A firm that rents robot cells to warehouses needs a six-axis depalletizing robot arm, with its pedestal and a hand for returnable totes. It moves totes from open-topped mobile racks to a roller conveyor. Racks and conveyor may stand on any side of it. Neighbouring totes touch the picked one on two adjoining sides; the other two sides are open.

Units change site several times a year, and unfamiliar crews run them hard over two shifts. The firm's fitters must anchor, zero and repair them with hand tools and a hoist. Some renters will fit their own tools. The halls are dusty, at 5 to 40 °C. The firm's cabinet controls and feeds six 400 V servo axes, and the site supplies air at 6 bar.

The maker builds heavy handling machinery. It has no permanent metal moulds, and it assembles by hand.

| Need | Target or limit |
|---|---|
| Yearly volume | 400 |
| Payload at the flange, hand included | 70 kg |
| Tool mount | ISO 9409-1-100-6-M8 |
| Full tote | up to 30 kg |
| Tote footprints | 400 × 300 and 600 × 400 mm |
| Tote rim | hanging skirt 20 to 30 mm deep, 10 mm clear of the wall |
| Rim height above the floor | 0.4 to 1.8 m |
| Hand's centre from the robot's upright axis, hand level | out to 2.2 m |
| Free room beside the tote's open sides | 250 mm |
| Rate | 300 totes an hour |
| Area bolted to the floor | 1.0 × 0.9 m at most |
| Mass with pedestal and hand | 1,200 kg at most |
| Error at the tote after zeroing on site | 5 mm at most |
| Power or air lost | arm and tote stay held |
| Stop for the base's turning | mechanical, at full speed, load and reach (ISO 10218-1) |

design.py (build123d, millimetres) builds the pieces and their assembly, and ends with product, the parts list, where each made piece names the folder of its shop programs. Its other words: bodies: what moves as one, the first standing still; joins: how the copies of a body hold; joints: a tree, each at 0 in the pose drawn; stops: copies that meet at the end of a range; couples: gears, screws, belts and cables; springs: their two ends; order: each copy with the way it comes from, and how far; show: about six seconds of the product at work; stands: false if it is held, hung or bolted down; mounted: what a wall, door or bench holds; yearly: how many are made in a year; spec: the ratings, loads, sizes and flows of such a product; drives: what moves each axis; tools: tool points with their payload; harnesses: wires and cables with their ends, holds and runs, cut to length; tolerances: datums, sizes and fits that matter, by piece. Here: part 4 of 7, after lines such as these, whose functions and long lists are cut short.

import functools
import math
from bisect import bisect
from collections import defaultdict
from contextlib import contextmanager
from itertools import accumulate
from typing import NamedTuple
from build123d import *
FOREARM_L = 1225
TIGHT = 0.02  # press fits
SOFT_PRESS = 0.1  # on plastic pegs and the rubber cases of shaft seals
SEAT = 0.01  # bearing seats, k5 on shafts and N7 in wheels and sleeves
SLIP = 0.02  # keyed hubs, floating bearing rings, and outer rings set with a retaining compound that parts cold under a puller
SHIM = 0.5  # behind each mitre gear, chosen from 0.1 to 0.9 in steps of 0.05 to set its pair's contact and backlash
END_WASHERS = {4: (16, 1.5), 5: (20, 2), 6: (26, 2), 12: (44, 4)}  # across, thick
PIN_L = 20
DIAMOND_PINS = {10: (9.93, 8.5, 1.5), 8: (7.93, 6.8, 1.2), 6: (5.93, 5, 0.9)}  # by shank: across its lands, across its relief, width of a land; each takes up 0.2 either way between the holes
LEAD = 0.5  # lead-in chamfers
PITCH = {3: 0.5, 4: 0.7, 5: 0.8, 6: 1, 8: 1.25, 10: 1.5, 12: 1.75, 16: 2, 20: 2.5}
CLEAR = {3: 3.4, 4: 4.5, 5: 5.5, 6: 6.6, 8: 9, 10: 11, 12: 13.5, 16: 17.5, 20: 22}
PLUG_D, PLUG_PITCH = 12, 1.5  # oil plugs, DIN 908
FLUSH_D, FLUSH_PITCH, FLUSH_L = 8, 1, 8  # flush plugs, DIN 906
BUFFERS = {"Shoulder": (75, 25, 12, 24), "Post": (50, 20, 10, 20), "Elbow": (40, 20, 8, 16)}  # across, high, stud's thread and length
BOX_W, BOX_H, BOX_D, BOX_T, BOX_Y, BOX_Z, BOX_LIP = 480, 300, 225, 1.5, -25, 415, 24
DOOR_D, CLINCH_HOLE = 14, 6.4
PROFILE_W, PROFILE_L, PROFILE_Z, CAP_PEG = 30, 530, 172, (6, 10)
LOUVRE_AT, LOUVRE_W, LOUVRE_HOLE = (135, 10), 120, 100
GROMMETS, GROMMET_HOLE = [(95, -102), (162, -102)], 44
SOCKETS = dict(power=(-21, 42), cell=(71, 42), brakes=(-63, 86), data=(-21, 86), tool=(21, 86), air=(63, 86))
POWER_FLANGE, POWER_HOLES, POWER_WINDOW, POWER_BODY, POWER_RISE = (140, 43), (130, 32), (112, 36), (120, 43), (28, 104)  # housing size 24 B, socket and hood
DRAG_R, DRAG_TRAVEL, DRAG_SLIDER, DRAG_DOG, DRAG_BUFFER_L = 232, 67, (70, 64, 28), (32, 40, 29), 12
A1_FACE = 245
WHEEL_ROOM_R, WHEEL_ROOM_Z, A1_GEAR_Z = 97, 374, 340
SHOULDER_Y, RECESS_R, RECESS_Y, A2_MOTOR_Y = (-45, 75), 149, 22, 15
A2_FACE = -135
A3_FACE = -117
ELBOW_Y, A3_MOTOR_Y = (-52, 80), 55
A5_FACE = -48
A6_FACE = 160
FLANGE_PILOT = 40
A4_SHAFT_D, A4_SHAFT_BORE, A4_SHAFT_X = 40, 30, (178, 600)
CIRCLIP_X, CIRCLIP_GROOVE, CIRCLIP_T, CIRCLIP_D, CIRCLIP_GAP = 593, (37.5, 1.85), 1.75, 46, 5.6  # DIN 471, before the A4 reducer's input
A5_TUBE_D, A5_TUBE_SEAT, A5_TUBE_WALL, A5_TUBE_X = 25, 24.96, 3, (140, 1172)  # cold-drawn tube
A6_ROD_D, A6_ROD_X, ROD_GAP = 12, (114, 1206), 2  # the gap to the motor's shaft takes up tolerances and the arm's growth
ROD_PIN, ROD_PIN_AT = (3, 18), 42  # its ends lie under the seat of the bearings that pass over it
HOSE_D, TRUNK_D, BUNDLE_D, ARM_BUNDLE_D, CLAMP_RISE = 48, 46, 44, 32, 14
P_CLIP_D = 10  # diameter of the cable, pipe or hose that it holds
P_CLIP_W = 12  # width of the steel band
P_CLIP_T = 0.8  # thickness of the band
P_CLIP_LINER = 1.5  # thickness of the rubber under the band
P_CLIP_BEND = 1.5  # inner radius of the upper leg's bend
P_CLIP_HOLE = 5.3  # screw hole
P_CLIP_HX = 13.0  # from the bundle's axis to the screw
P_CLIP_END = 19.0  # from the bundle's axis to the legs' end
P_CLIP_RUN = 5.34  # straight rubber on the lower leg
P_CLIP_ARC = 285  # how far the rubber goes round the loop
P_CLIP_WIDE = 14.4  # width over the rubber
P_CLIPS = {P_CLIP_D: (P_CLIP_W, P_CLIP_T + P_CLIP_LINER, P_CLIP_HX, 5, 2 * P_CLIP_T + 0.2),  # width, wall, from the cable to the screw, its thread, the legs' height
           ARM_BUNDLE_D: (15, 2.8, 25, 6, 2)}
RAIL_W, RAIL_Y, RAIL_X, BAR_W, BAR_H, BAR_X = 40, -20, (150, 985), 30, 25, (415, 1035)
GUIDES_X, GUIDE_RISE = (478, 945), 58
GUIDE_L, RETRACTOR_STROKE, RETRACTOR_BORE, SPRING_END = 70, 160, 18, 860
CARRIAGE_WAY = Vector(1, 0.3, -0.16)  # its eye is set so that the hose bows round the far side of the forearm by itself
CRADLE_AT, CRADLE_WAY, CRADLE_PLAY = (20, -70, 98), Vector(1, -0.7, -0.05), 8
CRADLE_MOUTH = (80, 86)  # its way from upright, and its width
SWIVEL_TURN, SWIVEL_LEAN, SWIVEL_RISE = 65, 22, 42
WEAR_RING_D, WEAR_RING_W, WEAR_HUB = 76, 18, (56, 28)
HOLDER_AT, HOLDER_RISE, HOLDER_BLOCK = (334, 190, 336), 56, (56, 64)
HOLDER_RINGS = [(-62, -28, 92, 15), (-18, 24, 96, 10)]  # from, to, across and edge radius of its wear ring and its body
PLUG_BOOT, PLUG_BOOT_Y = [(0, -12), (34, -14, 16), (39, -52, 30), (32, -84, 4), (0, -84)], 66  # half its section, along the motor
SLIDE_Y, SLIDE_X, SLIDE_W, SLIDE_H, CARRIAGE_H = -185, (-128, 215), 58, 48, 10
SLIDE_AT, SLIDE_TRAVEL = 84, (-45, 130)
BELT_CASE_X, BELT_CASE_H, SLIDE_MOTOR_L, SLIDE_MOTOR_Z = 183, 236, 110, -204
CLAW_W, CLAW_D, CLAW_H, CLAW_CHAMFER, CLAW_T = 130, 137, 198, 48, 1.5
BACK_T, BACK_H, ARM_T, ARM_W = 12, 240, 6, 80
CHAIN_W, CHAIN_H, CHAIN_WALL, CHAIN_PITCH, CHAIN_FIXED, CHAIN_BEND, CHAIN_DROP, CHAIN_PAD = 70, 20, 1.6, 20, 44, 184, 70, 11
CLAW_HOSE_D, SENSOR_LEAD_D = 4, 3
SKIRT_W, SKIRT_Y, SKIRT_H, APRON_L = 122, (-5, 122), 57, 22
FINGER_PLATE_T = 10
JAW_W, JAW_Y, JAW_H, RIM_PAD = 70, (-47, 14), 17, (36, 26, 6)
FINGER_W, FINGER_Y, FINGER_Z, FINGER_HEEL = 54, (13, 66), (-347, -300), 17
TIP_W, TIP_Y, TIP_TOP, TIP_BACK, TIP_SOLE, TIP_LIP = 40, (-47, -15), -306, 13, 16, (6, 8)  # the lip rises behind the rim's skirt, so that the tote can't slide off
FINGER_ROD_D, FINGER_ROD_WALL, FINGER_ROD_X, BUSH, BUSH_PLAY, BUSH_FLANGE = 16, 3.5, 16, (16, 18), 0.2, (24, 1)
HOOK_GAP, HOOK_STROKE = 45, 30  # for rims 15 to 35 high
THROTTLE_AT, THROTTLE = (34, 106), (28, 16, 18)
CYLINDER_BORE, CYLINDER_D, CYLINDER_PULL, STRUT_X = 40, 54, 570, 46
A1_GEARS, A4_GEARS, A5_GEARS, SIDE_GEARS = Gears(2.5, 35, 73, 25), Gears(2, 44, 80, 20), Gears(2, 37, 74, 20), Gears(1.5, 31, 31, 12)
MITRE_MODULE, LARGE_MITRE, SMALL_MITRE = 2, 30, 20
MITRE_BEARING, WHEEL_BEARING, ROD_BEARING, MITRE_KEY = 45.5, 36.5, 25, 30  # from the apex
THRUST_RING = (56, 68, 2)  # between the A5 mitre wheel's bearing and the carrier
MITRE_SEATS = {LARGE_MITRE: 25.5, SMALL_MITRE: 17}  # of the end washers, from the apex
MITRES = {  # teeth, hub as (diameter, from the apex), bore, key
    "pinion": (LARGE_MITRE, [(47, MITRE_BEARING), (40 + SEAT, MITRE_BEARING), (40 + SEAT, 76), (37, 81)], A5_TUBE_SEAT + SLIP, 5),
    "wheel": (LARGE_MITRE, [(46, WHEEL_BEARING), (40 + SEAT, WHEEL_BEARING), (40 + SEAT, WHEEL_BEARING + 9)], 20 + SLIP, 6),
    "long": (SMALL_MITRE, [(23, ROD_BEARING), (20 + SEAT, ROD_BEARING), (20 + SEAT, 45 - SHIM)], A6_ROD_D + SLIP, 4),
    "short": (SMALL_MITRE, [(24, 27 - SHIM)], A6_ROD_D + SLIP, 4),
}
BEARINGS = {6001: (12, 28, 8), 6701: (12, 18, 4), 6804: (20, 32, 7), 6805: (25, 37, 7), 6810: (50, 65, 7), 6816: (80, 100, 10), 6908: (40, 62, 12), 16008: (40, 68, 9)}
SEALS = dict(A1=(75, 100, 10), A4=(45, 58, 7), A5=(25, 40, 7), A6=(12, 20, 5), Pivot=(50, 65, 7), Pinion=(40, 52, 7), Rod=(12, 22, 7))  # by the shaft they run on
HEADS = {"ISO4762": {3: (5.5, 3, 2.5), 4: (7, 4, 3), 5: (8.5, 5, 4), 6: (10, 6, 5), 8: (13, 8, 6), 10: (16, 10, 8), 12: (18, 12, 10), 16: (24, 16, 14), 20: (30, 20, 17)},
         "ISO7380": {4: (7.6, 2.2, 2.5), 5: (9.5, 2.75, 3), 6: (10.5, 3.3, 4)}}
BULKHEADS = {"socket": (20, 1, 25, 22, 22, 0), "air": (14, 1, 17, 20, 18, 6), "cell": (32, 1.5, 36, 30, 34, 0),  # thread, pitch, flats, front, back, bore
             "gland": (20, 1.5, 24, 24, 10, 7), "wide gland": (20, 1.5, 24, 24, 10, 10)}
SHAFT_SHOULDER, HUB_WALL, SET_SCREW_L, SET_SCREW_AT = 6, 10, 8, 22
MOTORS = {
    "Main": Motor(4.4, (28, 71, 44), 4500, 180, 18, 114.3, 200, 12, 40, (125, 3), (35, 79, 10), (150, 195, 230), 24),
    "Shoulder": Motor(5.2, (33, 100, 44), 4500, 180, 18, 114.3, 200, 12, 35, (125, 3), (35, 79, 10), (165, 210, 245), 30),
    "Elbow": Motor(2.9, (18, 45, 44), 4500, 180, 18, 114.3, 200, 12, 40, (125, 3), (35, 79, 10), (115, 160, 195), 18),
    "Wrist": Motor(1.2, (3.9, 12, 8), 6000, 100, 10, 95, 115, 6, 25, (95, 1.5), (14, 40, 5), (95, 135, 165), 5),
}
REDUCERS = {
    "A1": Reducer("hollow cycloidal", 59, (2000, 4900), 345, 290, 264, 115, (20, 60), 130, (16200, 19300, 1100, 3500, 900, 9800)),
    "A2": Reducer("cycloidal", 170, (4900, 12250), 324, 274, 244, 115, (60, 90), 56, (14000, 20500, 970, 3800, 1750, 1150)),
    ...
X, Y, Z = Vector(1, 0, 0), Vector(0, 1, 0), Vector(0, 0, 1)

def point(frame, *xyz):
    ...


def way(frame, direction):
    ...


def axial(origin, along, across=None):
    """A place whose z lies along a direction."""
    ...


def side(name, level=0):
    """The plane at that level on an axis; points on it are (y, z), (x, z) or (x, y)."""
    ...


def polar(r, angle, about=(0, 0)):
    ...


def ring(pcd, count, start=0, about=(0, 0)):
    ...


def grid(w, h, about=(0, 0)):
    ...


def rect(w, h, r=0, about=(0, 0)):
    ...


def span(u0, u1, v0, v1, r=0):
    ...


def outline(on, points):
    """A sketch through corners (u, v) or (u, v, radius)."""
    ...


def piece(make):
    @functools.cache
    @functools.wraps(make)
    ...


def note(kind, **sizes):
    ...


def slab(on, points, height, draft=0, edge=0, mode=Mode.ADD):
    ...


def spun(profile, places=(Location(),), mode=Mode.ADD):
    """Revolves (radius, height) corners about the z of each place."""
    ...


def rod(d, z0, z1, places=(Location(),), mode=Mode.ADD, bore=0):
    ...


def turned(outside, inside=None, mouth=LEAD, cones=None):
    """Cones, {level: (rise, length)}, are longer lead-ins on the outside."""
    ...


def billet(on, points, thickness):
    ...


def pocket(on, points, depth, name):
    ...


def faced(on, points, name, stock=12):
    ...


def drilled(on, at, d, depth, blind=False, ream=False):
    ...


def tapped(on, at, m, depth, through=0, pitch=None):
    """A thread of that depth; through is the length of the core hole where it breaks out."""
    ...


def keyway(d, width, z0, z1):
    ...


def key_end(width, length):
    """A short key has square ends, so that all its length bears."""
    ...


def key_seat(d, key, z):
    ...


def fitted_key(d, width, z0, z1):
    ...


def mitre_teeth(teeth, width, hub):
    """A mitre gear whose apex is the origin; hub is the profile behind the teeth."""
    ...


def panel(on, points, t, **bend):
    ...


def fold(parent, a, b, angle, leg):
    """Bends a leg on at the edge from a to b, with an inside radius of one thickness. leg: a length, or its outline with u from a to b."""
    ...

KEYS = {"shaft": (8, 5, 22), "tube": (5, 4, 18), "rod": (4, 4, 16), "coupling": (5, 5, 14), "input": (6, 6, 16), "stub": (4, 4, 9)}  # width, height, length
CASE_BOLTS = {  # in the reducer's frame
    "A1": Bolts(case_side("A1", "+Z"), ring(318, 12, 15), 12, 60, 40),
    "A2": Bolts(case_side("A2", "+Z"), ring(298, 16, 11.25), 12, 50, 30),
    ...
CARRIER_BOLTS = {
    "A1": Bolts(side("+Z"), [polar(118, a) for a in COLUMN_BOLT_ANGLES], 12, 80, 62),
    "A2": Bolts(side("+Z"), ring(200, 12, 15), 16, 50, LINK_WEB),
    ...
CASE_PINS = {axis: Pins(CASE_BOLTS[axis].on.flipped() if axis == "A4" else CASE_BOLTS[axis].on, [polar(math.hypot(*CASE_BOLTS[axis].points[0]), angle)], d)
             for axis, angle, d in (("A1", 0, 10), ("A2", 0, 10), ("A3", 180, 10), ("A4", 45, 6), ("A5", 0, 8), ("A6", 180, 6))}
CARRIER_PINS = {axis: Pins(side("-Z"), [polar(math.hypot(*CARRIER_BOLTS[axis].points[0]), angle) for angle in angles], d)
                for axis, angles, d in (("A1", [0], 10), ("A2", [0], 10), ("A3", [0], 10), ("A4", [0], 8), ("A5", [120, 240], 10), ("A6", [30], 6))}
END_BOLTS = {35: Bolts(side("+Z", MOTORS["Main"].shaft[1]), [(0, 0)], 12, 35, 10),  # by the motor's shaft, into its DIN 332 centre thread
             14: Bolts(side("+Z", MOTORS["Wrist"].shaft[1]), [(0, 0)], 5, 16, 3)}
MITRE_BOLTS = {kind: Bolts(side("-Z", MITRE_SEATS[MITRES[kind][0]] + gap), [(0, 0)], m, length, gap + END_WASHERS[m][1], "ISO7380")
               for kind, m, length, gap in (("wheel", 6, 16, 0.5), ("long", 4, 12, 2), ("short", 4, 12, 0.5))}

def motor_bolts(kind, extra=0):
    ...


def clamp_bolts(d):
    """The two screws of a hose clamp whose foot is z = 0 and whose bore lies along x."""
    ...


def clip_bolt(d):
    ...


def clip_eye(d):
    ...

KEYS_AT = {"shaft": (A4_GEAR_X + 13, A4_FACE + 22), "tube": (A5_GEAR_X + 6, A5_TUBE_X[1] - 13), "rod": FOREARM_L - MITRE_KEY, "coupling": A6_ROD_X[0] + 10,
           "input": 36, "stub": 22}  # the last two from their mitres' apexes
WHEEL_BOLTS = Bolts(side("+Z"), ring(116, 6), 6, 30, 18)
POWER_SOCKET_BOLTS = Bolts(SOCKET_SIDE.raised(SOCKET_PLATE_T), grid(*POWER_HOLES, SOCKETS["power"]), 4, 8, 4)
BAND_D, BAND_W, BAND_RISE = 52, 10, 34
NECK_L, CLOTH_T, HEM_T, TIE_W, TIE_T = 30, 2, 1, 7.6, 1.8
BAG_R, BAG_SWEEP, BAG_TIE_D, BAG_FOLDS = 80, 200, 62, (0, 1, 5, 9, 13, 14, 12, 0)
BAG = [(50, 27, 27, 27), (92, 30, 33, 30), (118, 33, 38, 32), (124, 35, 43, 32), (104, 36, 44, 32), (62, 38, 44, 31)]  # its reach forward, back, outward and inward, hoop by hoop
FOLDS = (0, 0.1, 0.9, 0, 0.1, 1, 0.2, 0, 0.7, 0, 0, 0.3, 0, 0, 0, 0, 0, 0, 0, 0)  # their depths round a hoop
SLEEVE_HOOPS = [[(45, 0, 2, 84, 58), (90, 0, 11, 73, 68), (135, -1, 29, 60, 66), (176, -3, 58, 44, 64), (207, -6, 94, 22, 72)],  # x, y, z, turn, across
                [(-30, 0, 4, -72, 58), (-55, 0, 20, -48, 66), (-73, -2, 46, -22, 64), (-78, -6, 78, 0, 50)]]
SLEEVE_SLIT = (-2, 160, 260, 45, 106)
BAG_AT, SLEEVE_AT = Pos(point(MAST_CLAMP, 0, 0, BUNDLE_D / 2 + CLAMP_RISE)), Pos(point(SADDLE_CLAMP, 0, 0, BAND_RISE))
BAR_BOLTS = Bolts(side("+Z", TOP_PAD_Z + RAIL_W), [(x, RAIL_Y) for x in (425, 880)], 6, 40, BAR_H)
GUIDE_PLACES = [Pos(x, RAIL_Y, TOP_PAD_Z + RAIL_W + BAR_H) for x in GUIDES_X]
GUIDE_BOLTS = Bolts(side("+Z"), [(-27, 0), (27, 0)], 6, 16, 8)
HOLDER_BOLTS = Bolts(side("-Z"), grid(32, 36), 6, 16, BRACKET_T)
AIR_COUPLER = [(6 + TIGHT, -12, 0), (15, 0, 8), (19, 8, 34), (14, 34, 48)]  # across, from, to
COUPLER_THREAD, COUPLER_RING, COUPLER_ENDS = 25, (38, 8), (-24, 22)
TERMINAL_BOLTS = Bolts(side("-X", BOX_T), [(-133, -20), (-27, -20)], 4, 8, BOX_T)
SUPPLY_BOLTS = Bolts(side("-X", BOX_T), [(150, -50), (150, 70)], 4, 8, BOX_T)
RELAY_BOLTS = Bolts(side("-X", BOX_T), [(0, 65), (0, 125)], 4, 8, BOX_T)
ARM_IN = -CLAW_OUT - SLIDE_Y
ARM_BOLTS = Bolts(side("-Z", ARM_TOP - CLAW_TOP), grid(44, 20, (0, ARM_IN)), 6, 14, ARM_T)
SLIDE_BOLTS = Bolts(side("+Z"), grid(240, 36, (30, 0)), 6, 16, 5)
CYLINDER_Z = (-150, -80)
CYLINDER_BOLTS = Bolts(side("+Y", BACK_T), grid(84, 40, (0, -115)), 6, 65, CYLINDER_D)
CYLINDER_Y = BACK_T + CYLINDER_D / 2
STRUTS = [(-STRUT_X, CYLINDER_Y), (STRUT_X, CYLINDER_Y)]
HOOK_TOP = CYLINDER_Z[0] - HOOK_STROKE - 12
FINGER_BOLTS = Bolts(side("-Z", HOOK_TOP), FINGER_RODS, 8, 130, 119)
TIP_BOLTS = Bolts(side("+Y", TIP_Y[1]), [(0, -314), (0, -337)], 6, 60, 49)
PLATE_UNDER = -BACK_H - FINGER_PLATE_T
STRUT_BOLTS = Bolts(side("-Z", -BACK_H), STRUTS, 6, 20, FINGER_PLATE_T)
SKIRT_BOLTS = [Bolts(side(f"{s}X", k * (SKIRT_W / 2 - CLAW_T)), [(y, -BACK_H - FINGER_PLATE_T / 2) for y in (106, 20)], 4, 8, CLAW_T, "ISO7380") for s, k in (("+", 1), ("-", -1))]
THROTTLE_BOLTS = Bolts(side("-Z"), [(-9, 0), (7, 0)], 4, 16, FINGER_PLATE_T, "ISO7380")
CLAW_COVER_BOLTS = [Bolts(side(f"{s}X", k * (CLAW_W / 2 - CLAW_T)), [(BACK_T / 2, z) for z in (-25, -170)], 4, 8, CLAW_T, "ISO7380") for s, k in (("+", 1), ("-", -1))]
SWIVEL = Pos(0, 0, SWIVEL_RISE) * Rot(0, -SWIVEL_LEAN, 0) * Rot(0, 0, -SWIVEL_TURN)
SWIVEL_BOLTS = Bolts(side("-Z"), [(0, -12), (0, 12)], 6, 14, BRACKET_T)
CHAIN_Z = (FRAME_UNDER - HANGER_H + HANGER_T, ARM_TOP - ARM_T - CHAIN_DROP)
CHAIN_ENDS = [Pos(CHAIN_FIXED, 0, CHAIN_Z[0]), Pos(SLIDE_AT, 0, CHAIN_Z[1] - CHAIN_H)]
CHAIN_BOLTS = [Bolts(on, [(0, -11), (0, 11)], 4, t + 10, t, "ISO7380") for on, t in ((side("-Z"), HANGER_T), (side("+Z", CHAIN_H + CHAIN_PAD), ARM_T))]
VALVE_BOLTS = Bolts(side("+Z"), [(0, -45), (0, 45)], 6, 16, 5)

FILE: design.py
@piece
def make_finger():
    (inner, outer), (low, high) = FINGER_Y, FINGER_Z
    hung, tipped = FINGER_BOLTS.beyond(HOOK_TOP - high), TIP_BOLTS.beyond(inner - TIP_Y[1])
    with BuildPart() as finger:
        billet(side("+X", FINGER_W / 2), [(inner, low, 1), (outer - FINGER_HEEL, low, 3), (outer, low + FINGER_HEEL, 3), (outer, high, 3), (inner, high, 1)], FINGER_W)
        hung.clear(high - low - hung.grip)
        tipped.clear(outer - inner - tipped.grip)
    return finger.part


@piece
def make_finger_tip(lipped):
    """The corner's tip is a plain ledge, which suits rims of any curve that reach it."""
    (nose, back), low = TIP_Y, FINGER_Z[0]
    ledge = PLATE_UNDER - JAW_H - RIM_PAD[2] - HOOK_GAP
    start, rise = (nose + TIP_LIP[0], TIP_LIP[1]) if lipped else (nose - TIP_W, 0)
    with BuildPart() as tip:
        billet(side("+X", TIP_W / 2), [(nose, ledge - 10, 3), (back - TIP_SOLE, low, 3), (back, low, 1), (back, TIP_TOP, 1), (back - TIP_BACK, TIP_TOP, 0), (nose, ledge + rise, 3)], TIP_W)
        pocket(side("+Z", TIP_TOP), span(-TIP_W, TIP_W, start, back - TIP_BACK, 5.5), TIP_TOP - ledge, "notch for the rim's skirt")
        for at, through in zip(TIP_BOLTS.points, (TIP_BACK, back - nose)):
            TIP_BOLTS._replace(points=[at]).tap(through)
    return tip.part


@piece
def make_skirt(length, sides):
    """Guards the finger. On the corner claw both sides are short and bent; of two long ones, the second is welded in."""
    half = SKIRT_W / 2 - 2 * CLAW_T
    with BuildPart() as skirt:
        front = panel(side("-Y", SKIRT_Y[1]), span(-half if sides == 2 else -SKIRT_W / 2, half, -BACK_H - SKIRT_H, -BACK_H), CLAW_T)
        for x, bolts in zip((half, -half)[:sides], skirt_bolts(length)):
            fold(front, (x, -BACK_H - SKIRT_H), (x, -BACK_H), 90, [(0, 0), (SKIRT_H, 0), (SKIRT_H, length - 2 * CLAW_T, 3), (0, length - 2 * CLAW_T, 3)])
            bolts.clear()
    return skirt.part


@piece
def make_skirt_side():
    back, front, low = SKIRT_Y[0], SKIRT_Y[1] - CLAW_T, -BACK_H - SKIRT_H
    with BuildPart() as wall:
        panel(SKIRT_BOLTS[1].on, [(back, low, 3), (front, low), (front, -BACK_H), (back, -BACK_H, 3)], CLAW_T)
        SKIRT_BOLTS[1].clear()
    return wall.part


def skirt_bolts(length):
    return [bolts._replace(points=[p for p in bolts.points if p[0] > SKIRT_Y[1] - length]) for bolts in SKIRT_BOLTS]


@piece
def make_claw_cover():
    half, knee = CLAW_W / 2 - CLAW_T, 2 * CLAW_T * math.tan(math.radians(22.5))
    top, slope = -CLAW_CHAMFER - knee, CLAW_CHAMFER * math.sqrt(2) - 2 * knee
    with BuildPart() as cover:
        front = panel(side("-Y", CLAW_D), span(-half, half, -CLAW_H, top), CLAW_T)
        chamfered = fold(front, (-half, top), (half, top), 45, slope)
        fold(chamfered, (0, slope), (2 * half, slope), 45, CLAW_D - CLAW_CHAMFER - knee)
    return cover.part


@piece
def make_claw_cheek():
    corners = [(0, -CLAW_H, 3), (CLAW_D, -CLAW_H), (CLAW_D, -CLAW_CHAMFER, 2 * CLAW_T), (CLAW_D - CLAW_CHAMFER, 0, 2 * CLAW_T), (0, 0)]
    with BuildPart() as cheek:
        panel(CLAW_COVER_BOLTS[0].on, corners, CLAW_T)
        CLAW_COVER_BOLTS[0].clear()
    return cheek.part


# ======== Bought units
def octagon(across, diagonal):
    a, b = across / 2, diagonal / math.sqrt(2) - across / 2
    return [(p.real, p.imag, 4) for k in range(4) for p in (complex(a, -b) * 1j ** k, complex(a, b) * 1j ** k)]


def screw_heads(m, places):
    """The heads of a bought unit's own cap screws."""
    d, high, key = HEADS["ISO4762"][m]
    rod(d, 0, high, places)
    for place in places:
        slab(side("-Z", high).moved(place), hexagon(key), high / 2, mode=Mode.SUBTRACT)


def motor_sockets(kind):
    """Mouth and way out of the power and the encoder socket."""
    stator, brake, _ = MOTORS[kind].lengths
    if kind == "Wrist":
        return (Vector(-13, 66, -72), -Z), (Vector(15, 66, -72), -Z)
    return (Vector(0, 116, 28 - stator), Y), (Vector(0, 58, -brake - 22), Y)

@piece
def make_stator(kind):
    """Flange, housing and windings; the flange's face is z = 0 and the shaft points to +z."""
    motor = MOTORS[kind]
    length, across = motor.lengths[0], motor.square - 4
    (power, out), (signal, _) = motor_sockets(kind)
    with BuildPart() as stator:
        slab(side("-Z"), rect(motor.square, motor.square, motor.square / 11), motor.flange)
        slab(side("-Z"), octagon(across, motor.pcd - 2.2 * motor.screw), length)
        rod(motor.pilot, 0, 5)
        for turn in (0, 180, 270):
            for offset in (-0.12, 0, 0.12):
                slab(side("-Z", -motor.flange - 8).moved(Rot(0, 0, turn)), rect(6, 0.05 * across, 0, (across / 2, offset * across)), length, mode=Mode.SUBTRACT)
        if kind == "Wrist":
            slab(side("+Y", 40), rect(56, 40, 5, (0, -40)), 40, edge=3)
            rod(17, -14, 0, [axial(power, out)])
            rod(12, -14, 0, [axial(signal, out)])
        else:
            slab(side("+Y", 80), rect(52, 52, 6, (0, power.Z)), 22, edge=3)
            rod(23 if kind == "Elbow" else 40, -16, 0, [axial(power, out)])
        rod(motor.shaft[0] + 5.1, -length, 5, mode=Mode.SUBTRACT)
        rod(0.5 * motor.square + 1, 13.95 - length, 0.05 - motor.flange, mode=Mode.SUBTRACT)
        motor_bolts(kind).clear()
    return stator.part


@piece
def make_rotor(kind):
    """Shaft, magnets, brake disc and code disc."""
    motor = MOTORS[kind]
    (d, length, key), (stator, brake, _) = motor.shaft, motor.lengths
    with BuildPart() as rotor:
        turned([(36, -brake - 14, -brake - 12), (10, -brake - 12, -stator - 14), (0.6 * motor.square, -stator - 14, -stator - 8), (d + 5, -stator - 8, 14 - stator),
                (0.5 * motor.square, 14 - stator, -motor.flange), (d + 5, -motor.flange, SHAFT_SHOULDER), (d, SHAFT_SHOULDER, length)])
        fitted_key(d, key, SHAFT_SHOULDER + 4, length - 3)
        END_BOLTS[d].tap()
    return rotor.part


@piece
def make_brake(kind):
    motor = MOTORS[kind]
    (stator, brake, _), r = motor.lengths, motor.pcd / 2 - 1.1 * motor.screw - 2
    with BuildPart() as housing:
        spun([(0, -stator), (r, -stator), (r, -brake, 6), (0, -brake)])
        if kind != "Wrist":
            with BuildPart(mode=Mode.SUBTRACT):
                with Locations((0, 0, -brake)), GridLocations(10, 0, 16, 1):
                    Box(5, 2 * r, 16)
                Cylinder(44, 4 * brake, mode=Mode.SUBTRACT)
            ears = side("-Z", -stator).places(ring(2 * r + 6, 4, 60))
            rod(15, 0, brake - stator - 16, ears)
            rod(12, brake - stator - 16, brake, ears, Mode.SUBTRACT)
            screw_heads(6, [ear * Pos(0, 0, brake - stator - 16) for ear in ears])
        rod(0.6 * motor.square + 2, -stator - 14.3, -stator, mode=Mode.SUBTRACT)
        rod(12, -brake, -stator, mode=Mode.SUBTRACT)
    return housing.part


@piece
def make_encoder(kind):
    _, brake, end = MOTORS[kind].lengths
    with BuildPart() as cap:
        spun([(0, -brake), (42, -brake), (40, 4 - end, 8), (0, 4 - end)])
        slab(side("-Z", -brake), rect(52, 60, 6, (0, 16 if kind != "Wrist" else 0)), end - brake, edge=3)
        if kind != "Wrist":
            rod(12, -14, 0, [axial(*motor_sockets(kind)[1])])
            ears = side("-Z", -brake).places(ring(92, 4, 45))
            rod(12, 0, 4, ears)
            screw_heads(4, [ear * Pos(0, 0, 4) for ear in ears])
        rod(44, -brake - 18, -brake, mode=Mode.SUBTRACT)
    return cap.part


def reducer_sizes(axis):
    """Depths of the carrier's two plates, the planets' radius and the cranks' places."""
    reducer = REDUCERS[axis]
    planet = (reducer.carrier - reducer.sun) / 4 - 1
    return [-round(f * reducer.length) for f in (0.3, 0.58, 0.77)], planet, [Pos(*p) for p in ring(reducer.sun + 2 * planet + 0.2, 3)]


def main_bearing_ring(axis, z0, mode, play=0):
    reducer = REDUCERS[axis]
    rod(1.045 * reducer.carrier + 2 * play, z0 - play, z0 + 0.12 * reducer.length + play, mode=mode, bore=0.95 * reducer.carrier)


def main_bearing_levels(axis):
    front, _, back = reducer_sizes(axis)[0]
    return front + 1, back + 1


def carrier_posts(axis, z0, z1, mode, play=0):
    reducer = REDUCERS[axis]
    inner, outer = 0.33 * reducer.carrier - play, 0.472 * reducer.carrier + play
    for post in (60, 180, 300):
        revolve(outline(side("-Y").moved(Rot(0, 0, post - 26 - play)), span(inner, outer, z0, z1)), Axis.Z, 52 + 2 * play, mode=mode)


@piece
def make_reducer_case(axis):
    """The ring with its pins; z = 0 is the carrier's face."""
    reducer, (front, middle, _) = REDUCERS[axis], reducer_sizes(axis)[0]
    (top, under), end = reducer.flange, -0.05 * reducer.length
    with BuildPart() as case:
        turned([(reducer.body, -reducer.length, -under), (reducer.outside, -under, -top), (reducer.body, -top, end)], [(reducer.carrier + 0.4, -reducer.length, end)])
        rod(reducer.carrier + 4, middle, front, mode=Mode.SUBTRACT)
        for level in main_bearing_levels(axis):
            main_bearing_ring(axis, level, Mode.SUBTRACT, 0.04)
        if axis in ("A4", "A5"):  # a spider steadies the input's far end
            for angle in (0, 120, 240):
                slab(side("+Z", -reducer.length).moved(Rot(0, 0, angle)), span(reducer.sun / 2 + 2, reducer.carrier / 2 + 2, -5, 5), 4)
            rod(reducer.sun + 12, -reducer.length, 4 - reducer.length, bore=reducer.sun + 0.1)
        bolts = CASE_BOLTS[axis]
        if axis == "A4":
            bolts.tap()
        else:
            drilled(side("+Z", -top), bolts.points, CLEAR[bolts.m], under - top)
        CASE_PINS[axis].ream(True)
        if axis in ("A4", "A6"):  # a flat for the zero mark
            flat = side("+X", reducer.outside / 2 - 1.5)
            faced(flat, span(-30, 30, -under, -top), "flat")
        if axis == "A6":
            for angle in (-60, -30, 30, 60):
                drilled(side("+X", reducer.outside / 2).moved(Rot(0, 0, angle)), [(0, -(top + under) / 2)], 4, 4, True)
        if axis == "A4":
            pocket(flat, span(-0.5, 0.5, -top - 16, -top), 1, "A4's zero line")
            tapped(flat, [(-7, -44), (7, -44)], 4, 5)
    return case.part


@piece
def make_reducer_carrier(axis):
    reducer, bolts = REDUCERS[axis], CARRIER_BOLTS[axis]
    (front, middle, back), planet, cranks = reducer_sizes(axis)
    with BuildPart() as carrier:
        turned([(reducer.carrier, front, 0), *([(FLANGE_PILOT, 0, 4)] if axis == "A6" else [])])
        rod(reducer.carrier, back, middle)
        carrier_posts(axis, middle, front, Mode.ADD)
        rod(reducer.sun + 0.2, back, front if axis == "A6" else 0, mode=Mode.SUBTRACT)
        rod(0.2 * reducer.sun, back, front if axis == "A6" else 0, [Pos(*at) for at in ring(reducer.sun + 2, 3, 60)], Mode.SUBTRACT)  # oil ways along the input
        CARRIER_PINS[axis].ream(True)
        rod(0.7 * planet, back, front * 0.8, cranks, Mode.SUBTRACT)
        for level in main_bearing_levels(axis):
            main_bearing_ring(axis, level, Mode.SUBTRACT)
        if axis in ("A4", "A5"):
            bolts.clear()
        else:
            depth = bolts.length - bolts.grip + 3
            tapped(bolts.on, bolts.points, bolts.m, depth, depth)
    return carrier.part


@piece
def make_main_bearing(axis):
    with BuildPart() as bearing:
        main_bearing_ring(axis, 0, Mode.ADD)
    return bearing.part


@piece
def make_cycloid_disc(axis):
    reducer = REDUCERS[axis]
    (front, middle, _), planet, cranks = reducer_sizes(axis)
    thick = (front - middle) / 2 - 0.4
    with BuildPart() as disc:
        rod(reducer.carrier + 3, 0, thick, bore=reducer.sun + 3)
        carrier_posts(axis, 0, thick, Mode.SUBTRACT, 1.5)
        rod(0.95 * planet, 0, thick, cranks, Mode.SUBTRACT)
    return disc.part


@piece
def make_crankshaft(axis):  # with its planet wheel
    (front, middle, back), planet, _ = reducer_sizes(axis)
    with BuildPart() as crank:
        rod(0.7 * planet, back - 1, front * 0.8)
        rod(0.95 * planet, middle, front)
        rod(2 * planet, (5 if axis in ("A4", "A5") else 2) - REDUCERS[axis].length, back - 1)
    return crank.part


@piece
def make_reducer_input(axis):
    reducer = REDUCERS[axis]
    sun, end = reducer.sun, 2 - reducer.length
    plate, middle, _ = reducer_sizes(axis)[0]
    shaft, length, key = MOTORS["Main"].shaft
    with BuildPart() as gear:
        if axis == "A1":
            turned([(sun, end, A1_GEAR_Z - A1_FACE)], [(96, end, A1_GEAR_Z - A1_FACE)])
            WHEEL_BOLTS.moved(Pos(0, 0, A1_GEAR_Z - A1_FACE)).tap()
        elif axis in ("A2", "A3"):
            flange = A2_FACE - A2_MOTOR_Y if axis == "A2" else A3_FACE - A3_MOTOR_Y
            rear, floor, front = flange + SHAFT_SHOULDER, flange + length + 1, -0.45 * reducer.length
            turned([(sun, rear, front)], [(shaft + SLIP, rear, floor), (0, floor, front)])
            END_BOLTS[shaft].moved(Pos(0, 0, flange)).clear(front - floor)
            keyway(shaft, key, rear, floor)
        elif axis == "A4":
            turned([(sun, end, 0)], [(A4_SHAFT_D + SEAT + SLIP, end, 0)])
            keyway(A4_SHAFT_D, KEYS["shaft"][0], end, 0)
        elif axis == "A5":
            shoulder = THRUST_RING[2] + SHIM
            turned([(sun, end, shoulder), (20, shoulder, 22)])
            key_seat(20, KEYS["input"], -A5_FACE - KEYS_AT["input"])
            MITRE_BOLTS["wheel"].moved(axial(Z * -A5_FACE, -Z)).tap()
        else:
            apex = 2 * SIDE_GEARS.apart - A6_FACE
            bolt = MITRE_BOLTS["short"].moved(Pos(0, 0, apex))
            turned([(A6_ROD_D, bolt.on.origin.Z, end - 2), (sun, end - 2, middle + 0.1), (sun + 2, middle + 0.1, plate - 0.1)])
            key_seat(A6_ROD_D, KEYS["stub"], apex + KEYS_AT["stub"])
            bolt.tap()
    return gear.part


@piece
def make_mitre(kind):
    """Mitre gears from a gear maker, with hubs to order, hardened and lapped in pairs; the apex is the origin."""
    teeth, hub, bore, key = MITRES[kind]
    back = MITRE_MODULE * (teeth / 2 + 1.6)
    with BuildPart() as gear:
        mitre_teeth(teeth, 10 if teeth == LARGE_MITRE else 8, [(hub[0][0] / 2, back), *((d / 2, z) for d, z in hub), (0, hub[-1][1])])
        if kind == "pinion":  # the rod's seal sits between the rod's bearings and the tube, and the keyway ends short of it
            for d, z0, z1 in ((32 + SLIP, 0, ROD_BEARING + 14 + SHIM), (SEALS["Rod"][1], 0, hub[-1][1]), (bore, FOREARM_L - A5_TUBE_X[1], hub[-1][1])):
                rod(d, z0, z1, mode=Mode.SUBTRACT)
            keyway(bore, key, FOREARM_L - A5_TUBE_X[1], hub[-1][1])
        else:
            rod(bore, 0, hub[-1][1], mode=Mode.SUBTRACT)
            rod(END_WASHERS[MITRE_BOLTS[kind].m][0] + 1, 0, MITRE_SEATS[teeth], mode=Mode.SUBTRACT)
            keyway(bore, key, 0, hub[-1][1])
        if kind == "long":
            drilled(side("+X", hub[-1][0] / 2 + 1), [(0, ROD_PIN_AT)], ROD_PIN[0], hub[-1][0] + 2)
    return gear.part


@piece
def make_bearing_ring(number, which):
    d, outside, width = BEARINGS[number]
    race, lip, rib = d / 2 + 0.16 * (outside - d), outside / 2 - 0.16 * (outside - d), 0.1 * (outside - d)
    gap = 0.03 if which == "outer" else 0
    track = [(race + gap, width / 3 - gap), (race + rib + gap, width / 3 - gap), (race + rib + gap, 2 * width / 3 + gap), (race + gap, 2 * width / 3 + gap)]
    with BuildPart() as bearing:
        if which == "inner":
            spun([(d / 2, 0), (race, 0), *track, (race, width), (d / 2, width)])
        else:
            spun([(outside / 2, 0), (lip, 0), (lip, 0.3), (race + gap, 0.3), *track, (race + gap, width - 0.3), (lip, width - 0.3), (lip, width), (outside / 2, width)])
    return bearing.part


def hexagon(across):
    return ring(across / math.cos(math.radians(30)), 6)


@piece
def make_screw(standard, m, length):
    d, high, key = HEADS[standard][m]
    with BuildPart() as screw:
        crown = [(d / 2, 0.9 * high), (d / 2 - 0.1 * high, high)] if standard == "ISO4762" else [(d / 2, 0.15 * high), (0.42 * d, 0.55 * high), (0.25 * d, high)]
        spun([(0, -length), (m / 2 - 0.5, -length), (m / 2, 0.5 - length), (m / 2, 0), (d / 2, 0), *crown, (0, high)])
        slab(side("-Z", high), hexagon(key), 0.55 * high, mode=Mode.SUBTRACT)
    return screw.part


@piece
def make_circlip():
    with BuildPart() as clip:
        rod(CIRCLIP_D, 0, CIRCLIP_T, bore=CIRCLIP_GROOVE[0])
        slab(side("+Z"), span(0, CIRCLIP_D, -CIRCLIP_GAP / 2, CIRCLIP_GAP / 2), CIRCLIP_T, mode=Mode.SUBTRACT)
    return clip.part


@piece
def make_ring(bore, d, length):
    """Washers, pins, spacers and caps."""
    with BuildPart() as part:
        rod(d, 0, length, bore=bore)
    return part.part


@piece
def make_key(width, height, length):
    with BuildPart() as part:
        slab(side("+Z"), rect(length, width, key_end(width, length)), height)
    return part.part


@piece
def make_stud(m, length):
    with BuildPart() as stud:
        rod(m, -length, 0)
        note("stud", on=side("+Z"), points=[(0, 0)], d=m, depth=length, pitch=PITCH[m])
    return stud.part


@piece
def make_earth_stud():
    with BuildPart() as stud:
        rod(12, 0, 2)
        rod(6, 2, 18)
        note("stud", on=side("+Z", 18), points=[(0, 0)], d=6, depth=16, pitch=PITCH[6])
    return stud.part


@piece
def make_diamond_pin(d):
    wide, narrow, land = DIAMOND_PINS[d]
    reach = math.sqrt(wide ** 2 - land ** 2) / 2 * narrow / (narrow - land)
    with BuildPart() as pin:
        slab(side("+Z"), [(narrow / 2, 0), (0, reach), (-narrow / 2, 0), (0, -reach)], PIN_L / 2)
        spun([(0, 0), (wide / 2, 0), (wide / 2, PIN_L / 2 - 3 * LEAD), (wide / 2 - LEAD, PIN_L / 2), (0, PIN_L / 2)], mode=Mode.INTERSECT)
        spun([(0, -PIN_L / 2), (d / 2 - LEAD, -PIN_L / 2), ((d + TIGHT) / 2, 3 * LEAD - PIN_L / 2), ((d + TIGHT) / 2, 0), (0, 0)])
    return pin.part


@piece
def make_guide_bush():
    with BuildPart() as bush:
        rod(BUSH[1] + TIGHT, -FINGER_PLATE_T, 0, bore=BUSH[0] + BUSH_PLAY)
        rod(BUSH_FLANGE[0], 0, BUSH_FLANGE[1], bore=BUSH[0] + BUSH_PLAY)
    return bush.part


@piece
def make_nut(m, across, high, pitch=None):
    with BuildPart() as nut:
        slab(side("+Z"), hexagon(across), high)
        tapped(side("+Z", high), [(0, 0)], m, high, high, pitch)
    return nut.part


@piece
def make_clinch_nut():
    with BuildPart() as nut:
        rod(8.7, 0, 2, bore=5)
        rod(CLINCH_HOLE, -0.9, 0, bore=5)
    return nut.part


@piece
def make_slot_nut():
    with BuildPart() as nut:
        slab(side("+Y", -10), [(-2.5, -7.7), (-4.8, -7.7), (-8.6, -3.9), (-8.6, 3.9), (-4.8, 7.7), (-2.5, 7.7)], 20)
        tapped(side("+X", -2.5), [(0, 0)], 6, 6.1, 6.1)
    return nut.part


@piece
def make_o_ring(bore, cord):
    with BuildPart() as seal:
        Torus((bore + cord) / 2, cord / 2)
    return seal.part


@piece
def make_shaft_seal(d, outside, width):
    """Its open side, +z, faces the oil."""
    tenths = [(1, 0), (10, 0), (10, 10), (8, 10), (8, 2), (3, 2), (3, 8), (0, 7), (0, 6)]
    with BuildPart() as seal:
        spun([(d / 2 + r * (outside + SOFT_PRESS - d) / 20, z * width / 10) for r, z in tenths])
    return seal.part


@piece
def make_flush_plug():
    with BuildPart() as plug:
        rod(FLUSH_D, -FLUSH_L, 0)
        slab(side("-Z"), hexagon(4), 4, mode=Mode.SUBTRACT)
        note("stud", on=side("+Z"), points=[(0, 0)], d=FLUSH_D, depth=FLUSH_L, pitch=FLUSH_PITCH)
    return plug.part


@piece
def make_buffer(kind):
    d, high, m, length = BUFFERS[kind]
    with BuildPart() as buffer:
        spun([(0, -length), (m / 2, -length), (m / 2, 0), (d / 2, 0), (d / 2, high, 3), (0, high)])
        note("stud", on=side("+Z"), points=[(0, 0)], d=m, depth=length, pitch=PITCH[m])
    return buffer.part


@piece
def make_buffer_block():
    _, width, high = DRAG_SLIDER
    with BuildPart() as block:
        slab(side("+Z"), [(0, -width / 2), (DRAG_BUFFER_L, -width / 2, 9), (DRAG_BUFFER_L, width / 2, 9), (0, width / 2)], high)
    return block.part


@piece
def make_rail_cap():
    with BuildPart() as cap:
        slab(side("+Z"), rect(PROFILE_W, PROFILE_W, 2), 4, edge=1)
        rod(CAP_PEG[0] + SOFT_PRESS, -CAP_PEG[1], 0)
    return cap.part


@piece
def make_oil_plug():
    with BuildPart() as plug:
        rod(PLUG_D, -12, 0)
        rod(17, 0, 3)
        slab(side("-Z", 3), hexagon(6), 7, mode=Mode.SUBTRACT)
        note("stud", on=side("+Z"), points=[(0, 0)], d=PLUG_D, depth=12, pitch=PLUG_PITCH)
    return plug.part


@piece
def make_bulkhead(kind):
    """Sockets, air fittings and glands that screw into a wall at z = 0."""
    thread, pitch, across, front, back, bore = BULKHEADS[kind]
    with BuildPart() as fitting:
        slab(side("+Z"), hexagon(across), 5)
        turned([(thread - 2, -back, -8), (thread, -8, 0), (across - 2, 0, front)], [(bore, -back, front)])
        note("stud", on=side("+Z"), points=[(0, 0)], d=thread, depth=8, pitch=pitch)
    return fitting.part


@piece
def make_coupler():
    """A sealed feed-through with an M23 receptacle on either side of the wall."""
    (back, front), (across, thick) = COUPLER_ENDS, COUPLER_RING
    with BuildPart() as coupler:
        turned([(23, back, -8), (COUPLER_THREAD, -8, 0), (across, 0, thick), (23, thick, front)])
        note("stud", on=side("+Z"), points=[(0, 0)], d=COUPLER_THREAD, depth=8, pitch=1)
    return coupler.part


@piece
def make_power_socket():
    on = POWER_SOCKET_BOLTS.on
    with BuildPart() as socket:
        slab(on, rect(*POWER_FLANGE, 4, SOCKETS["power"]), POWER_SOCKET_BOLTS.grip)
        slab(on, rect(*POWER_BODY, 4, SOCKETS["power"]), POWER_RISE[0])
        slab(on.raised(-10), rect(POWER_WINDOW[0] - 2, POWER_WINDOW[1] - 2, 3, SOCKETS["power"]), POWER_RISE[0] + 25)
        POWER_SOCKET_BOLTS.clear()
    return socket.part


@piece
def make_power_plug():
    on = POWER_SOCKET_BOLTS.on.raised(POWER_RISE[0])
    with BuildPart() as hood:
        slab(on, rect(*POWER_BODY, 8, SOCKETS["power"]), POWER_RISE[1] - POWER_RISE[0] - 16, edge=6)
        rod(30, 0, POWER_RISE[1] - POWER_RISE[0], on.places([SOCKETS["power"]]))
        slab(on, rect(POWER_WINDOW[0] - 2, POWER_WINDOW[1] - 2, 3, SOCKETS["power"]), 15, mode=Mode.SUBTRACT)
    return hood.part


@piece
def make_hose_clamp(d):
    axis = [axial(Z * (d / 2 + CLAMP_RISE), X)]
    with BuildPart() as clamp:
        slab(side("+Z"), rect(30, d + 46, 6), clamp_bolts(d).grip)
        slab(side("+Z"), rect(22, d), d / 2)
        spun(span(d / 4, d / 2 + 9, -15, 15, 6), axis)
        rod(d, -20, 20, axis, Mode.SUBTRACT)
        clamp_bolts(d).clear()
    return clamp.part


@piece
def make_swivel_clamp():
    """Its barrel, with a collar that takes the hose's bending and the ball in which the conduit ends, is locked at a slant on its foot."""
    axis, r = [SWIVEL * axial((0, 0, 0), X)], HOSE_D / 2
    with BuildPart() as clamp:
        slab(side("+Z"), rect(40, 44, 6), SWIVEL_RISE - r + 2)
        spun(span(r / 2, r + 9, -15, 15, 6), axis)
        rod(HOSE_D + 8, 0, 26, axis)
        spun([(r / 2, 22), (r + 15, 22, 9), (r + 15, 44, 9), (r / 2, 44)], axis)
        spun([(r / 2, -14), (r + 4, -14), (r + 13, -30, 20), (r + 4, -46), (r / 2, -46)], axis)
        rod(HOSE_D, -46, 44, axis, Mode.SUBTRACT)
        SWIVEL_BOLTS.tap()
    return clamp.part


@piece
def make_hose_holder():
    axis = [axial(Z * HOLDER_RISE, X)]
    start, stop = HOLDER_RINGS[0][0], HOLDER_RINGS[1][1]
    with BuildPart() as holder:
        slab(side("+Z"), rect(*HOLDER_BLOCK, 8), HOLDER_RISE - HOSE_D / 2 - 4, edge=4)
        for low, high, across, edge in HOLDER_RINGS:
            spun([(0, low), (across / 2, low, edge), (across / 2, high, edge), (0, high)], axis)
        rod(HOSE_D + 20, start + 5, stop - 5, axis)
        rod(HOSE_D, start, stop, axis, Mode.SUBTRACT)
        HOLDER_BOLTS.tap()
    return holder.part


@piece
def make_band_clamp():
    axis = [axial(Z * BAND_RISE, X)]
    with BuildPart() as clamp:
        slab(side("+Z"), rect(16, BAND_D + 46, 6), clamp_bolts(BAND_D).grip)
        rod(BAND_D + 5, -BAND_W / 2, BAND_W / 2, axis)
        rod(BAND_D, -BAND_W, BAND_W, axis, Mode.SUBTRACT)
        clamp_bolts(BAND_D).clear()
    return clamp.part


@piece
def make_plug_boot():
    """Grips a wrist motor's terminal box and covers its sockets; in the motor's frame."""
    seat = side("+Y", 40)
    with BuildPart() as boot:
        spun(PLUG_BOOT, [Pos(0, PLUG_BOOT_Y, 0)])
        slab(side("-Y", MOTORS["Wrist"].square / 2 - 1), rect(100, 200), 40, mode=Mode.SUBTRACT)
        slab(seat, rect(56 - SOFT_PRESS, 40 - SOFT_PRESS, 5, (0, -40)), 40, mode=Mode.SUBTRACT)
        slab(seat, span(-26, 26, -90, -50), 40, mode=Mode.SUBTRACT)
    return boot.part


@piece
def make_air_coupler():
    with BuildPart() as coupler:
        turned(AIR_COUPLER, [(4, AIR_COUPLER[0][1], AIR_COUPLER[-1][2])], 0.2)
    return coupler.part


@piece
def make_wear_ring():
    hub_d, hub_w = WEAR_HUB
    with BuildPart() as ring:
        spun(span(HOSE_D / 2, hub_d / 2, -hub_w / 2, hub_w / 2, 1))
        spun([(HOSE_D / 2, -WEAR_RING_W / 2), *((WEAR_RING_D / 2, z, 8) for z in (-WEAR_RING_W / 2, WEAR_RING_W / 2)), (HOSE_D / 2, WEAR_RING_W / 2)])
    return ring.part


def hose_eye(centre, along, play):
    """A ring on a neck that rises to it from a foot."""
    r, reach = HOSE_D / 2 + play, Vector(centre) - Z * GUIDE_BOLTS.grip
    slab(side("+Z"), rect(GUIDE_L, BAR_W, 5), GUIDE_BOLTS.grip)
    loft([outline(side("+Z", GUIDE_BOLTS.grip).moved(Pos(shift)), rect(22, 22, 6)) for shift in (Vector(), reach - Z * (r + 4))])
    spun(span(r, r + 11, -18, 18, 5), [axial(centre, along)])


@piece
def make_hose_guide():
    with BuildPart() as guide:
        hose_eye(CRADLE_AT, CRADLE_WAY, CRADLE_PLAY)
        mouth = axial(CRADLE_AT, CRADLE_WAY, CRADLE_WAY.cross(Z).cross(CRADLE_WAY)) * Rot(0, 0, CRADLE_MOUTH[0])
        slab(side("+X").moved(mouth), rect(CRADLE_MOUTH[1], 40), HOSE_D, mode=Mode.SUBTRACT)
        GUIDE_BOLTS.clear()
    return guide.part


def retractor_track(play, bore_to, slot_to, mode):
    """The carriage's plunger and its neck, about the carriage at rest."""
    rod(RETRACTOR_BORE + play, -GUIDE_L / 2, bore_to, [axial(Z * -BAR_H / 2, X)], mode)
    slab(side("-Z"), span(-GUIDE_L / 2, slot_to, -4 - play / 2, 4 + play / 2), BAR_H / 2, mode=mode)


@piece
def make_retractor_body():
    rest = GUIDE_PLACES[0]
    with BuildPart() as body:
        slab(side("-Z"), span(*(x - GUIDES_X[0] for x in BAR_X), -BAR_W / 2, BAR_W / 2), BAR_H)
        retractor_track(0.2, SPRING_END - GUIDES_X[0], GUIDE_L / 2 + RETRACTOR_STROKE, Mode.SUBTRACT)
        BAR_BOLTS.within(rest).clear()
        GUIDE_BOLTS.moved(GUIDE_PLACES[1]).within(rest).tap()
    return body.part


@piece
def make_retractor_carriage():
    with BuildPart() as carriage:
        hose_eye(Z * GUIDE_RISE, CARRIAGE_WAY, 0)
        retractor_track(0, GUIDE_L / 2, GUIDE_L / 2, Mode.ADD)
    return carriage.part


def draped(hoops, reaches, folds, hems=(None, None)):
    """A fabric tube through hoops; each has its reach toward +x, -x, -y and +y, and the depth of its folds. A hem, (diameter, length), is a round end."""
    skins = []
    for inset in (0, CLOTH_T):
        wires = []
        for k, (hoop, (front, back, outward, inward), deep) in enumerate(zip(hoops, reaches, folds)):
            spokes = [(*polar(1, 7 * math.sin(2 * k + n) * bool(deep) - 360 * n / len(FOLDS)), inset + deep * fold) for n, fold in enumerate(FOLDS)]
            points = [point(hoop, (front - back) * (1 + x) ** 2 / 4 + x * (back - inset), y * ((inward if y > 0 else outward) - sunk), 0) for x, y, sunk in spokes]
            wires.append(Wire([Edge.make_spline(points, periodic=True, parameters=list(range(len(points) + 1)))]))
        skins.append(wires)
    cloth = [Solid.make_loft(wires).faces().sort_by(SortBy.AREA)[-1] for wires in skins]
    for k, hem in zip((0, -1), hems):
        outer, inner = (wires[k] for wires in skins)
        if hem:
            d, length = hem
            rims = [hoops[k] * Wire.make_circle(d / 2 - inset) for inset in (0, HEM_T)]
            along = way(hoops[k], Z) * length
            cloth += [Face(outer, rims[:1]), Face(rims[1], [inner]), *(Face.extrude(rim.edge(), along) for rim in rims)]
            outer, inner = (Pos(along) * rim for rim in rims)
        cloth.append(Face(outer, [inner]))
    add(Solid(Shell(cloth)))


def bag_hoop(share):
    return Pos(0, BAG_R, NECK_L / 2 + HEM_T) * Rot(-BAG_SWEEP * share, 0, 0) * Pos(0, -BAG_R, 0)


@piece
def make_cable_boot():
    """The bag over the harness's bow; its neck is about the origin, and it arches toward +y."""
    with BuildPart() as boot:
        neck, tied = ([(d + CLOTH_T - HEM_T) / 2] * 4 for d in (BUNDLE_D, BAG_TIE_D))
        draped([bag_hoop(k / (len(BAG) + 1)) for k in range(len(BAG) + 2)], [neck, *BAG, tied], BAG_FOLDS, [(BUNDLE_D, -NECK_L - HEM_T), (BAG_TIE_D, TIE_W + 2 * HEM_T)])
    return boot.part


@piece
def make_cable_tie():
    with BuildPart() as tie:
        rod(BAG_TIE_D + 2 * TIE_T, 0, TIE_W, bore=BAG_TIE_D - SOFT_PRESS)
        slab(side("+Z"), rect(8, 10, 1, (-BAG_TIE_D / 2 - 4.5, 0)), TIE_W)
    return tie.part


@piece
def make_tie_mount():
    with BuildPart() as mount:
        slab(side("+Z"), rect(28, 28, 3), 1.5)
        slab(side("+Z"), rect(16, 8, 1), 6)
        slab(side("+Z", 1.5), rect(TIE_W + 1, 10), TIE_T + 0.7, mode=Mode.SUBTRACT)
    return mount.part


@piece
def make_p_clip_band():
    r, b = P_CLIP_D / 2 + P_CLIP_LINER + P_CLIP_T / 2, P_CLIP_BEND + P_CLIP_T / 2  # to the middle of the band: the loop, the upper leg's bend
    zl, zu = r + P_CLIP_T / 2, 1.5 * P_CLIP_T + 0.2
    fall = math.asin((zl - zu - b) / (r + b))
    xb = (r + b) * math.cos(fall)
    deg = math.degrees(fall)
    with BuildPart() as band:
        with BuildLine(Plane.XZ) as path:
            Line((P_CLIP_END, P_CLIP_T / 2), (0, P_CLIP_T / 2))
            CenterArc((0, zl), r, -90, -270 - deg)
            CenterArc((xb, zu + b), b, 180 - deg, 90 + deg)
            Line((xb, zu), (P_CLIP_END, zu))
        with BuildSketch(Plane(origin=(P_CLIP_END, 0, P_CLIP_T / 2), x_dir=(0, 1, 0), z_dir=(-1, 0, 0))):
            Rectangle(P_CLIP_W, P_CLIP_T)
        sweep(path=path.line)
        with Locations((P_CLIP_HX, 0)):
            Cylinder(P_CLIP_HOLE / 2, 10, mode=Mode.SUBTRACT)
        fillet(band.edges().filter_by(Axis.Z).group_by(Axis.X)[-1], 0.4 * P_CLIP_W)  # the legs' rounded ends
    return band.part


@piece
def make_p_clip_liner():
    r = P_CLIP_D / 2 + P_CLIP_LINER  # the band's inside
    zl = r + P_CLIP_T
    with BuildPart() as liner:
        with BuildSketch(Plane.YZ) as channel:  # a channel that grips the band's edges
            with Locations((0, (P_CLIP_T + P_CLIP_LINER - 0.8) / 2)):
                Rectangle(P_CLIP_WIDE, P_CLIP_T + P_CLIP_LINER + 0.8)
            with Locations((0, P_CLIP_T / 2)):
                Rectangle(P_CLIP_W + 0.1, P_CLIP_T + 0.1, mode=Mode.SUBTRACT)
            with Locations((0, -0.5)):
                Rectangle(P_CLIP_W - 4, 1.2, mode=Mode.SUBTRACT)
        extrude(amount=P_CLIP_RUN)
        revolve(channel.sketch, axis=Axis((0, 0, zl), (0, 1, 0)), revolution_arc=P_CLIP_ARC)
        split(bisect_by=Plane.XY)  # the screw presses the lips flat on the face below
    return liner.part


@piece
def make_p_clip(d):
    (width, wall, reach, m, legs), eye = P_CLIPS[d], [clip_eye(d) * Rot(0, 90, 0)]
    with BuildPart() as clip:
        slab(side("+Z"), [(-width / 2, 0), (width / 2, 0), (width / 2, reach + width / 2, m), (-width / 2, reach + width / 2, m)], legs)
        rod(d + 2 * wall, -width / 2, width / 2, eye)
        rod(d, -width, width, eye, Mode.SUBTRACT)
        clip_bolt(d).clear()
    return clip.part

@piece
def make_cable_sleeve():
    """Runs on from the bag's hem, through the saddle's clamp at the origin. It is padded there, and open at the back where the branches leave."""
    mouth = SLEEVE_AT.inverse() * BAG_AT * bag_hoop(1) * Pos(0, 0, TIE_W + 2 * HEM_T) * Rot(180, 0, 0)
    with BuildPart() as sleeve:
        for k, rows in zip((1, -1), SLEEVE_HOOPS):
            hoops = [(Pos(k * BAND_W, 0, 0) * Rot(0, k * 90, 0), BAND_D - 1), *((Pos(x, y, z) * Rot(0, turn, 0), d) for x, y, z, turn, d in rows), *[(mouth, BAG_TIE_D)] * (k > 0)]
            with BuildPart():
                draped([hoop * Rot(0, 0, 180) for hoop, _ in hoops], [[d / 2] * 4 for _, d in hoops], [0, *((d - BAND_D) / 4 for _, d in hoops[1:-1]), 0])
        rod(BAND_D, -BAND_W - 0.5, BAND_W + 0.5, [axial((0, 0, 0), X)], bore=ARM_BUNDLE_D - 2)
        slab(side("-Y", SLEEVE_SLIT[0]), span(*SLEEVE_SLIT[1:], 8), 60, mode=Mode.SUBTRACT)
    return sleeve.part


@piece
def make_energy_chain():
    low, high = CHAIN_Z
    r, middle = (high - low) / 2, (high + low) / 2
    starts = [place.position.X + CHAIN_PITCH / 2 for place in CHAIN_ENDS]
    with BuildPart() as chain:
        for wall, mode in ((0, Mode.ADD), (CHAIN_WALL, Mode.SUBTRACT)):
            outer, inner = ([(starts[0], middle - k), (CHAIN_BEND + k, middle - k, k), (CHAIN_BEND + k, middle + k, k), (starts[1], middle + k)] for k in (r - wall, r - CHAIN_H + wall))
            slab(side("+Y", wall - CHAIN_W / 2), outer + inner[::-1], CHAIN_W - 2 * wall, mode=mode)
        links = [Pos(x, 0, middle) * Rot(0, turn, 0) for start, turn in zip(starts, (180, 0)) for x in range(round(start) + CHAIN_PITCH // 2, CHAIN_BEND, CHAIN_PITCH)]
        links += [Pos(CHAIN_BEND, 0, middle) * Rot(0, turn, 0) for turn in range(10, 180, 20)]
        with Locations(*(link * Pos(0, 0, r - CHAIN_H / 2) for link in links)):
            with GridLocations(0, CHAIN_W / 3 - 1, 1, 3):
                Box(CHAIN_PITCH / 2, CHAIN_W / 3 - 6, CHAIN_H + 4, mode=Mode.SUBTRACT)
    return chain.part


@piece
def make_chain_end():
    with BuildPart() as bracket:
        slab(side("+Z"), rect(CHAIN_PITCH, CHAIN_W), CHAIN_H)
        slab(side("+Z", CHAIN_H), rect(CHAIN_PITCH, CHAIN_W / 2), CHAIN_PAD)
        drilled(side("+X", CHAIN_PITCH / 2), [(0, CHAIN_H / 2)], CLAW_HOSE_D + SENSOR_LEAD_D, CHAIN_PITCH)
        for bolts in CHAIN_BOLTS:
            bolts.tap()
    return bracket.part


@piece
def make_louvre():
    half = LOUVRE_HOLE / 2
    with BuildPart() as louvre:
        slab(side("+Z"), rect(LOUVRE_W, LOUVRE_W, 6), 6, edge=2)
        slab(side("-Z"), rect(LOUVRE_HOLE, LOUVRE_HOLE, 3), 12)
        slab(side("-Z", 2), rect(LOUVRE_HOLE - 4, LOUVRE_HOLE - 4), 14, mode=Mode.SUBTRACT)
        for turn in (0, 180):
            slab(side("+Y", -10).moved(Rot(0, 0, turn)), [(half - 1, -BOX_T), (half + 0.6, -BOX_T), (half + 0.6, -BOX_T - 1), (half - 1, -12)], 20)
        with GridLocations(0, 9, 1, 10):
            Box(LOUVRE_HOLE - 6, 4, 14, mode=Mode.SUBTRACT)
    return louvre.part


@piece
def make_blind_grommet():
    r = GROMMET_HOLE / 2
    with BuildPart() as grommet:
        spun([(0, 3), (r + 6, 3, 2), (r + 6, 0), (r, 0), (r, -BOX_T), (r + 1, -BOX_T), (r - 1, -5), (r - 3, -5), (r - 3, 1), (0, 1)])
    return grommet.part


@piece
def make_power_supply():
    with BuildPart() as supply:
        slab(SUPPLY_BOLTS.on.flipped(), span(105, 220, -95, 120, 2), 30)
        SUPPLY_BOLTS.tap()
    return supply.part


@piece
def make_terminal_block():
    with BuildPart() as block:
        slab(TERMINAL_BOLTS.on.flipped(), span(-140, -20, -35, -5, 2), 24)
        TERMINAL_BOLTS.tap()
    return block.part


@piece
def make_safety_relay():
    with BuildPart() as relay:
        slab(RELAY_BOLTS.on.flipped(), span(-22.5, 22.5, 55, 135, 2), 110)
        RELAY_BOLTS.tap()
    return relay.part


@piece
def make_slide_body():
    with BuildPart() as body:
        slab(side("-Z"), span(*SLIDE_X, -SLIDE_W / 2, SLIDE_W / 2, 3), SLIDE_H - 0.5)
        for half, depth, z in ((22, 14.1, 22), (12, SLIDE_H, 22)):
            slab(side("-Z", -z + 0.05), span(SLIDE_TRAVEL[0] - 35, SLIDE_TRAVEL[1] + 35, -half - 0.05, half + 0.05), depth, mode=Mode.SUBTRACT)
        SLIDE_BOLTS.tap()
    return body.part


@piece
def make_slide_motor():
    """The slide's belt case, and the motor that lies folded back under it."""
    inner = side("-X", BELT_CASE_X).moved(Pos(0, 0, SLIDE_MOTOR_Z))
    with BuildPart() as motor:
        slab(side("+X", BELT_CASE_X), [(-SLIDE_W / 2, 0.5 - SLIDE_H), (-SLIDE_W / 2, -BELT_CASE_H, 10), (SLIDE_W / 2, -BELT_CASE_H, 10), (SLIDE_W / 2, 0.5 - SLIDE_H)], SLIDE_X[1] - BELT_CASE_X)
        slab(inner, rect(SLIDE_W - 2, SLIDE_W - 2, 5), 10)
        slab(inner, octagon(SLIDE_W - 2, SLIDE_W + 6), SLIDE_MOTOR_L - 24)
        slab(inner, rect(SLIDE_W - 8, SLIDE_W - 8, 14), SLIDE_MOTOR_L, edge=3)
        rod(8, 0, 3, side("+X", SLIDE_X[1]).places(grid(40, 40, (0, SLIDE_MOTOR_Z)) + grid(40, 80, (0, -110))))
    return motor.part


@piece
def make_slide_carriage():  # in the claw's frame
    under = ARM_BOLTS.on.flipped()
    with BuildPart() as carriage:
        slab(under, rect(70, SLIDE_W, 2, (0, ARM_IN)), CARRIAGE_H)
        slab(under, rect(70, 24, 0, (0, ARM_IN)), CARRIAGE_H + 14)
        slab(under.raised(CARRIAGE_H + 12), rect(70, 44, 0, (0, ARM_IN)), 14)
        tapped(ARM_BOLTS.on, ARM_BOLTS.points, ARM_BOLTS.m, 9, 9)
    return carriage.part


def cylinder_rods(play, top, mode):
    rod(16 + play, HOOK_TOP + 12, top, [Pos(0, CYLINDER_Y, 0)], mode)
    rod(12 + play, HOOK_TOP + 12, top, [Pos(x, CYLINDER_Y, 0) for x in (-30, 30)], mode)


@piece
def make_cylinder_body():
    low, high = CYLINDER_Z
    with BuildPart() as body:
        slab(side("+Z", low), span(-52, 52, BACK_T, BACK_T + CYLINDER_BOLTS.grip, 3), high - low)
        cylinder_rods(0.1, low + 24 + HOOK_STROKE, Mode.SUBTRACT)
        rod(CYLINDER_BORE + 0.1, low + 14, low + 24 + HOOK_STROKE, [Pos(0, CYLINDER_Y, 0)], Mode.SUBTRACT)
        tapped(side("-Z", low), STRUTS, 6, 10, 10)
        CYLINDER_BOLTS.clear()
    return body.part


@piece
def make_cylinder_rod():
    low = CYLINDER_Z[0]
    with BuildPart() as plunger:
        slab(side("+Z", HOOK_TOP), rect(78, 38, 3, (0, CYLINDER_Y)), 12)
        cylinder_rods(0, low + 24, Mode.ADD)
        rod(CYLINDER_BORE, low + 14, low + 24, [Pos(0, CYLINDER_Y, 0)])
        FINGER_BOLTS.tap(12)
    return plunger.part


@piece
def make_strut():  # takes the clamping force from the finger plate straight back to the cylinder
    length = BACK_H + CYLINDER_Z[0]
    with BuildPart() as strut:
        slab(side("+Z"), hexagon(10), length)
        rod(6, -9, 0)
        note("stud", on=side("+Z"), points=[(0, 0)], d=6, depth=9, pitch=PITCH[6])
        STRUT_BOLTS._replace(on=side("+Z", length), points=[(0, 0)]).tap()
    return strut.part


@piece
def make_rim_pad():
    with BuildPart() as pad:
        slab(side("-Z"), rect(*RIM_PAD[:2], 3), RIM_PAD[2])
    return pad.part


@piece
def make_throttle():
    """Air comes in from above, beside the needle's knob, and leaves toward -x."""
    length, width, height = THROTTLE
    with BuildPart() as valve:
        slab(side("+Z"), rect(length, width, 2), height)
        rod(10, height, height + 6, [Pos(7, 0, 0)])
        rod(10, 0, 6, side("-X", -length / 2).places([(0, 12)]))
        spun([(0, height), (5, height), (5, height + 4), (2, height + 4), (2, height + 9), (5, height + 9), (5, height + 15, 1), (0, height + 15)], [Pos(-7, 0, 0)])
        THROTTLE_BOLTS.tap()
    return valve.part


@piece
def make_valve_block():
    with BuildPart() as block:
        slab(side("-Z"), rect(56, 110, 3), 40)
        for y in (-30, 0, 30):
            slab(side("-Z", -40), rect(50, 18, 2, (0, y)), 15)
        VALVE_BOLTS.tap()
    return block.part


# ======== Parts list
ORANGE, GREY, CREAM, STONE, BLACK = "#f0600f paint", "#4a4e52 paint", "#d9d3bd paint", "#c4c1b4 paint", "#16171a paint"
IRON, A356, S235, DC01, AL6061, AL6063, AL5052 = "ductile iron", "aluminium A356", "mild steel S235", "steel DC01", "aluminium 6061-T6", "aluminium 6063-T6", "aluminium 5052-H32"
GEAR_STEEL, SHAFT_STEEL = "case-hardening steel 16MnCr5", "alloy steel 42CrMo4"
PIECES, SHAPES = {}, {}


def made(name, material, finish, make, *size):
    PIECES[name], SHAPES[name] = {"folder": name.lower().replace(" ", "_"), "material": material, "finish": finish}, (make, *size)


def bought(name, sold, make, *size, **more):
    PIECES[name], SHAPES[name] = {"bought": sold, **more}, (make, *size)
    return name
